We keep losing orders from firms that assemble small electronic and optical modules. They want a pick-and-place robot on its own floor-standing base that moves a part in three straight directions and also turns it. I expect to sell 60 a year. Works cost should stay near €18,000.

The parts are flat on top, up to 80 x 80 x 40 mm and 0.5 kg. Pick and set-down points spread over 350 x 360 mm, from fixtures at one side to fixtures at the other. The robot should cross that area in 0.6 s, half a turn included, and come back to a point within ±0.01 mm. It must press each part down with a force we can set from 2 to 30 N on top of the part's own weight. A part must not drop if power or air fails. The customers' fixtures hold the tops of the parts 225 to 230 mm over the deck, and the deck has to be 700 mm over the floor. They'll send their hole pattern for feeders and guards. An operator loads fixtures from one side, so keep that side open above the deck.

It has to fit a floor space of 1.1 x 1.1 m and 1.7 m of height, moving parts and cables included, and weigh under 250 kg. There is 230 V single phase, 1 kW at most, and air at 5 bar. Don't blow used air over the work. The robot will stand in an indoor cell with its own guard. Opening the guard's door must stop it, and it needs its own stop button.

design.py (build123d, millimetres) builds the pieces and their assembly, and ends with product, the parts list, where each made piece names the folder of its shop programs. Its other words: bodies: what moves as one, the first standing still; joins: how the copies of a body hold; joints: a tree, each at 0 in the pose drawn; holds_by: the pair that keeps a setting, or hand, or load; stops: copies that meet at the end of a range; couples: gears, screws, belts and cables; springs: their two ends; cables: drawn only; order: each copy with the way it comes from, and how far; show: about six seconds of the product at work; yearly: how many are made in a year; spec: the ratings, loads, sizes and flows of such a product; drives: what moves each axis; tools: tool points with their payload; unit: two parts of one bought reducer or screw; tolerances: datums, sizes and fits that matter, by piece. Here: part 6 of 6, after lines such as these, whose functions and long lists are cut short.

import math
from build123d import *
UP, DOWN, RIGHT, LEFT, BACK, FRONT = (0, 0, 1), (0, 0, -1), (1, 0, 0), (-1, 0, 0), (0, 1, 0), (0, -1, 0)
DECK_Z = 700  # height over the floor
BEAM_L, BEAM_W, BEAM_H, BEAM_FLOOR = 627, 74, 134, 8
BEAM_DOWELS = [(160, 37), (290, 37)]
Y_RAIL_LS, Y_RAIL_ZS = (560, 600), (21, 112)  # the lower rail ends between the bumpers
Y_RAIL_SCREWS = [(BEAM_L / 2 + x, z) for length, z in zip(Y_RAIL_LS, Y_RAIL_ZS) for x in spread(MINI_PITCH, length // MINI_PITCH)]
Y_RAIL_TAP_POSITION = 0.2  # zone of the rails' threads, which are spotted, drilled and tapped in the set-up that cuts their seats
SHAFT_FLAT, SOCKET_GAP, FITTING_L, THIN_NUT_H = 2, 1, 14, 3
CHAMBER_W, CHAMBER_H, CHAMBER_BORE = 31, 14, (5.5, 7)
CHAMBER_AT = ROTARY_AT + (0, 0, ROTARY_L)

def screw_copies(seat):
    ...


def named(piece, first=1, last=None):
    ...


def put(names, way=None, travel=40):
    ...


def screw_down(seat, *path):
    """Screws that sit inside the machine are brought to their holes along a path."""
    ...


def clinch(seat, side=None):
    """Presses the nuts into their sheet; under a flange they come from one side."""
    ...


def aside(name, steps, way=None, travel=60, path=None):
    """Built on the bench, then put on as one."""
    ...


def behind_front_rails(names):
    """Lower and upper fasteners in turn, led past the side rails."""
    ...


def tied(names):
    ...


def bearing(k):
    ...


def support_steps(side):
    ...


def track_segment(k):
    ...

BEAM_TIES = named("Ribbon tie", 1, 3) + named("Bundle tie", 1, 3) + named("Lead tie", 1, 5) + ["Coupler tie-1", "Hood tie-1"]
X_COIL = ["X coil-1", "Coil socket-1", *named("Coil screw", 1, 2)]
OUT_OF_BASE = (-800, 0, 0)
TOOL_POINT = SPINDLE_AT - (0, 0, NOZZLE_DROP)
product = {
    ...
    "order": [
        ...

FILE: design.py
        *aside("drive panel", [put("Drive panel-1"), clinch("drives"), clinch("drive lug"), put("Ring lug-12", BACK), screw_down("drive lug")], path=[(0, 10, 0), (0, 0, -DECK_Z)]),
        *behind_front_rails(screw_copies("drive panel")),  # up to here the frame lies on its deck
        put(named("Deck dowel", 1, 5), UP), *support_steps("Drive"), *support_steps("Idle"), put(named("Foot washer", 1, 16), UP, 20), screw_down("feet"),
        put("Fan-1", DOWN, 70), screw_down("fan"), put(["Fan guard-1", "Blanking plate-1", "Grommet-1"], UP), screw_down("fan guard"), screw_down("blanking plate"),
        put([*named("Servo drive", 1, 2), "Z drive-1", "Rotary drive-1"], BACK), screw_down("drives"),
        {"group": "switchgear", "steps": [
            put("Switch panel-1"), put(named("Standoff", 1, 4), BACK), clinch("din rails"), clinch("switch lug"),
            put(["Wiring duct-1", *named("DIN rail", 1, 2), "IO board-1", "Ring lug-11"], FRONT), screw_down("switch lug"), screw_down("din rails"), screw_down("base board"),
            put(["Breaker-1", "Power supply-1", "Safety relay-1", "Controller-1", "Contactor-1", "Contactor-2", "Terminal block-1"], FRONT, 70)]},
        {"put": ["@switchgear"], "path": [(0, -20, 0), OUT_OF_BASE]}, screw_down("switch panel", (0, -150, 0), OUT_OF_BASE),
        *aside("inlets", [put("Inlet plate-1"), clinch("inlet lug"), put("Ring lug-10", LEFT), screw_down("inlet lug"),
                          put(["Mains inlet-1", "Stop button-1", "Reset button-1", "Guard socket-1", "Pressure gauge-1", "Air connector-1"], RIGHT, 60),
                          put([*named("Button nut", 1, 4), "Air connector nut-1"], LEFT, 60), put("Supply filter-1", LEFT, 60), screw_down("supply filter")], RIGHT, 90),
        screw_down("inlet plate"), put("Ring lug-9", DOWN), screw_down("deck lug"),
        {"put": ["Floor-1"], "path": [(0, 0, 5), OUT_OF_BASE]}, screw_down("floor"),
        *aside("cable post", [put("Cable post-1"), clinch("post clamp")], BACK), screw_down("cable post"), put("X top bar-1", BACK), put("X cable clamp-1", BACK), screw_down("post clamp"),
        put("Roller fork-1", BACK), screw_down("roller fork"), put(["Roller axle-1", "Cable roller-1"], BACK, 100), screw_down("axle left"), screw_down("axle right"),

        put(named("X rail", 1, 2), UP), screw_down("x rails"), put(named("X block", 1, 4), FRONT, 520), put("End collar-1", UP), screw_down("rail end"),
        track_segment(1), track_segment(2), screw_down("x track"),
        put(["X scale-1", *named("Tall stop", 1, 2)], UP), screw_down("tall stops"), put("Side stop-1", RIGHT), screw_down("side stop"),
        put(named("Bumper", 1, 2), BACK, 20), put("Long bumper-1", FRONT, 20), put(named("Slot sensor", 1, 3), RIGHT), screw_down("x sensors"),
        put(X_COIL, BACK, 300),
        *aside("x carriage", [put("X carriage-1"), put(named("Dowel", 1, 2), UP), put(["Striker-1", "Readhead spacer-1", "Flag-1"], DOWN), put("Readhead-1", DOWN),
                              screw_down("striker"), screw_down("x readhead"), screw_down("x flag")], UP),
        screw_down("x blocks"), screw_down("x coil"),
        screw_down("idle rail"),  # this rail floats on loose screws until now; each is tightened beside the carriage as that is pushed along
        *aside("beam", [
            put("Beam-1"), put(["Lower Y rail-1", "Y rail-1", "Y scale-1", *named("Slot sensor", 4, 6)], BACK), screw_down("y rails"), screw_down("y sensors"),
            put(named("Lower Y block", 1, 2) + named("Y block", 1, 2), RIGHT, 340), put(named("Low stop", 1, 2), BACK), screw_down("y stops"), put("Bumper-3", RIGHT, 20), put("Bumper-4", LEFT, 20),
            put(["Y track-1", "Riser-2"], UP), *aside("riser", [put("Riser-1"), clinch("shelf end", RIGHT)], UP), screw_down("y track"), screw_down("riser"), put("Y coil-1", BACK, 70)], UP),
        screw_down("beam", (0, 0, -48), (0, -450, 0)),
        *aside("y carriage", [put("Readhead holder-1"), put("Flag-2", UP), screw_down("y flag"), put("Y carriage-1", BACK), put("Readhead-2", FRONT), screw_down("y readhead"),
                              put(named("Dowel", 3, 4), BACK)], BACK, 130),
        screw_down("y blocks"), screw_down("y coil"),
        *aside("cover", [put("Cover-1"), clinch("earth bar"), clinch("p clips"), clinch("shelf")], FRONT, 110), screw_down("cover"),
        *aside("shelf", [put("Cable shelf-1"), clinch("x clamp"), clinch("y clamp")], UP), screw_down("shelf end"), screw_down("shelf"),
        put(["Earth bar-1", *named("P clip", 1, 3), *named("Tie mount", 4, 13), "Tie mount-19"], FRONT), put("Tie mount-18", LEFT), screw_down("earth bar"), screw_down("p clips"),
        put(named("Ring lug", 1, 6), FRONT), screw_down("beam lugs"),
        put(["X cable clamp-2", "Cable bar-1", *named("Tie mount", 1, 3), *named("Tie mount", 15, 16)], UP), put(["X top bar-2", "Tube bar-1"], UP), screw_down("x clamp"), screw_down("y clamp"),

        *aside("z unit", [
            put("Z base-1"), put("Z rail-1", BACK), screw_down("z rail"), put(named("Z block", 1, 2), DOWN, 200),
            *aside("screw drive", [
                put("Screw housing-1"),
                *aside("ball screw", [put(["Ball screw-1", "Ball nut-1"]), put("Bearing cap-1", UP), put(bearing(1), UP), put(bearing(2), UP), put("Locknut-1", UP)], DOWN),
                screw_down("screw cap"), put("Small bumper-2", DOWN, 20), put("Coupling-1", UP, 60), put(["Z motor-1", "Z motor shaft-1"], UP), screw_down("z motor")], BACK),
            screw_down("housing"), {"put": ["Upper slider-1"], "path": [(0, 0, -105), (0, 80, 0)]}, screw_down("upper slider"),
            screw_down("ball nut"),  # last, once the nut has centred itself on the screw
            put("Flag-3", LEFT), screw_down("z flag"), put(named("Slot sensor", 7, 8), LEFT), screw_down("z sensors"),
            *aside("z stop", [put("Low stop-3"), put("Small bumper-1", UP)], BACK), screw_down("z stop"),
            put("Lower slider-1", BACK), screw_down("lower slider"),
            *aside("spindle", [put("Tool shaft-1"), put("Shaft seal-1", UP), put(["Rotary motor-1", "Rotary motor shaft-1"], UP),
                               put("Chamber seal-1", UP), put("Vacuum chamber-1", UP), screw_down("chamber"), put("Vacuum fitting-1", UP)], UP, 170),
            {"put": ["Floating joint-1"], "path": [(0, 0, 40), (0, 80, 0)]},
            *aside("cylinder", [put(["Force cylinder-1", "Piston rod-1"]), put("Rod nut-1", DOWN)], UP, 100), screw_down("cylinder"),
            put("Spring post-1", BACK), put("Spring post-2", RIGHT), put("Balance spring-1", RIGHT),
            put(["Spindle outer ring-1", "Spindle inner ring-1"], DOWN), screw_down("rotary motor"), put("Spindle spacer-1", DOWN), put("Spindle nut-1", DOWN),
            put("Bearing cap-2", DOWN), screw_down("spindle cap"), put("Ring lug-15", FRONT), screw_down("z base lug"), put("Set screw-1", BACK, 30), put("Nozzle-1", DOWN, 20)], BACK, 130),
        screw_down("z base"),
        *aside("mast", [put("Mast plate-1"), clinch("mast clamp"), put(["Panel connector-3", "Z cable clamp-2"], FRONT), screw_down("mast clamp"),
                        put("Cable mast-1", FRONT), screw_down("mast plate")], RIGHT), screw_down("mast"),
        *aside("head panel", [put("Head panel-1"), clinch("panel clamp"), clinch("head lug"), clinch("bond lug"),
                              put([*named("Standoff", 5, 8), *named("Panel connector", 1, 2), "Z cable clamp-1", "Ring lug-13", "Tie mount-20"], BACK), screw_down("panel clamp"), screw_down("head lug"),
                              put(["IO board-2", "Tie mount-14", "Tie mount-17", "Ring lug-14"], FRONT), screw_down("head board"), screw_down("bond lug"), screw_down("panel lip")], UP, 200),
        screw_down("panel"), put(["Harness bracket-1", "Ring lug-7"], FRONT, 20), screw_down("harness bracket"), screw_down("panel lug"),
        put(["Hooded socket-2", "Hooded plug-2"], FRONT),
        *aside("head tray", [
            put("Head tray-1"), clinch("tray", DOWN), clinch("valve bracket", DOWN), clinch("tray clamp"), clinch("tray lug"),
            put("Ring lug-8", LEFT, 20), screw_down("tray lug"), put("Valve bracket-1", LEFT), screw_down("valve bracket"),
            put(named("Pressure sensor", 1, 2), DOWN), screw_down("gauges"), put(["Valve block-1", "Valve solenoids-1"], UP, 60), put("Ejector-1", UP), screw_down("valves"),
            put("Tube bar-2", UP), put("Cable bar-2", UP), screw_down("tray clamp"),
            *aside("regulator", [put("Regulator stand-1"), clinch("stand", BACK), put("Regulator-1", UP), screw_down("regulator"),
                                 put("Elbow-1", LEFT), put("Elbow-2", FRONT), put("Regulator plug-1", UP)], UP),
            screw_down("stand")], FRONT, 140),
        screw_down("tray"),
        put(["Hooded socket-1", "Hooded plug-1"], FRONT), put(["Encoder coupler-1", "Power plug-1"], FRONT), put(named("Wire plug", 1, 3), FRONT),
        put(["Tube union-1", "Branch union-1", "Air filter-1", "Pressure reducer-1", "Check valve-1", "Vacuum tee-1", "Round plug-1", "Host plug-1"], UP),
        put([*named("Wire plug", 4, 7), "Lamp plug-1", "Power plug-2"], BACK),
        tied(BEAM_TIES + ["Hood tie-2", "Regulator tie-1", *named("Shelf tie", 1, 2), "Coil tie-1", "Lead tie-6", *named("Plug tie", 1, 2), *named("Drop tie", 1, 2)]),
    ],
    "show": [
        {"move": {"X": -280, "Y": -200}, "seconds": 1.2},
        {"move": {"Z": -62}, "seconds": 0.4},
        {"move": {"Z": -65, "touch": 3}, "seconds": 0.3},
        {"move": {"Z": 0, "touch": 0}, "seconds": 0.5},
        {"move": {"X": -120, "Y": 110, "R": 180}, "seconds": 1.3},
        {"move": {"Z": -62}, "seconds": 0.4},
        {"move": {"Z": -65, "touch": 3}, "seconds": 0.3},
        {"move": {"Z": 0, "touch": 0}, "seconds": 0.5},
        {"move": {"X": 0, "Y": 0, "R": 0}, "seconds": 1.2},
    ],
    "tolerances": {
        "Beam": {"datums": [[BEAM_L / 2, BEAM_W / 2, 0], [*BEAM_DOWELS[0], BEAM_FLOOR / 2], [BEAM_L / 2, BEAM_W, Y_RAIL_ZS[0]]],  # underside, round dowel hole, rail seats
                 "features": [{"at": [x, BEAM_W - BEAM_FLOOR / 2, z], "position": Y_RAIL_TAP_POSITION} for x, z in Y_RAIL_SCREWS]},
    },
    "spec": {
        "grams": 215000,
        "volts": 230,
        "watts": 1000,
        "flows": [{"of": "air", "bar": -0.8, "in": TOOL_POINT + (0, 0, 1), "out": CHAMBER_AT + (0, 0, CHAMBER_H + FITTING_L - 1), "bore": 2}],  # the pick-up vacuum
    },
}
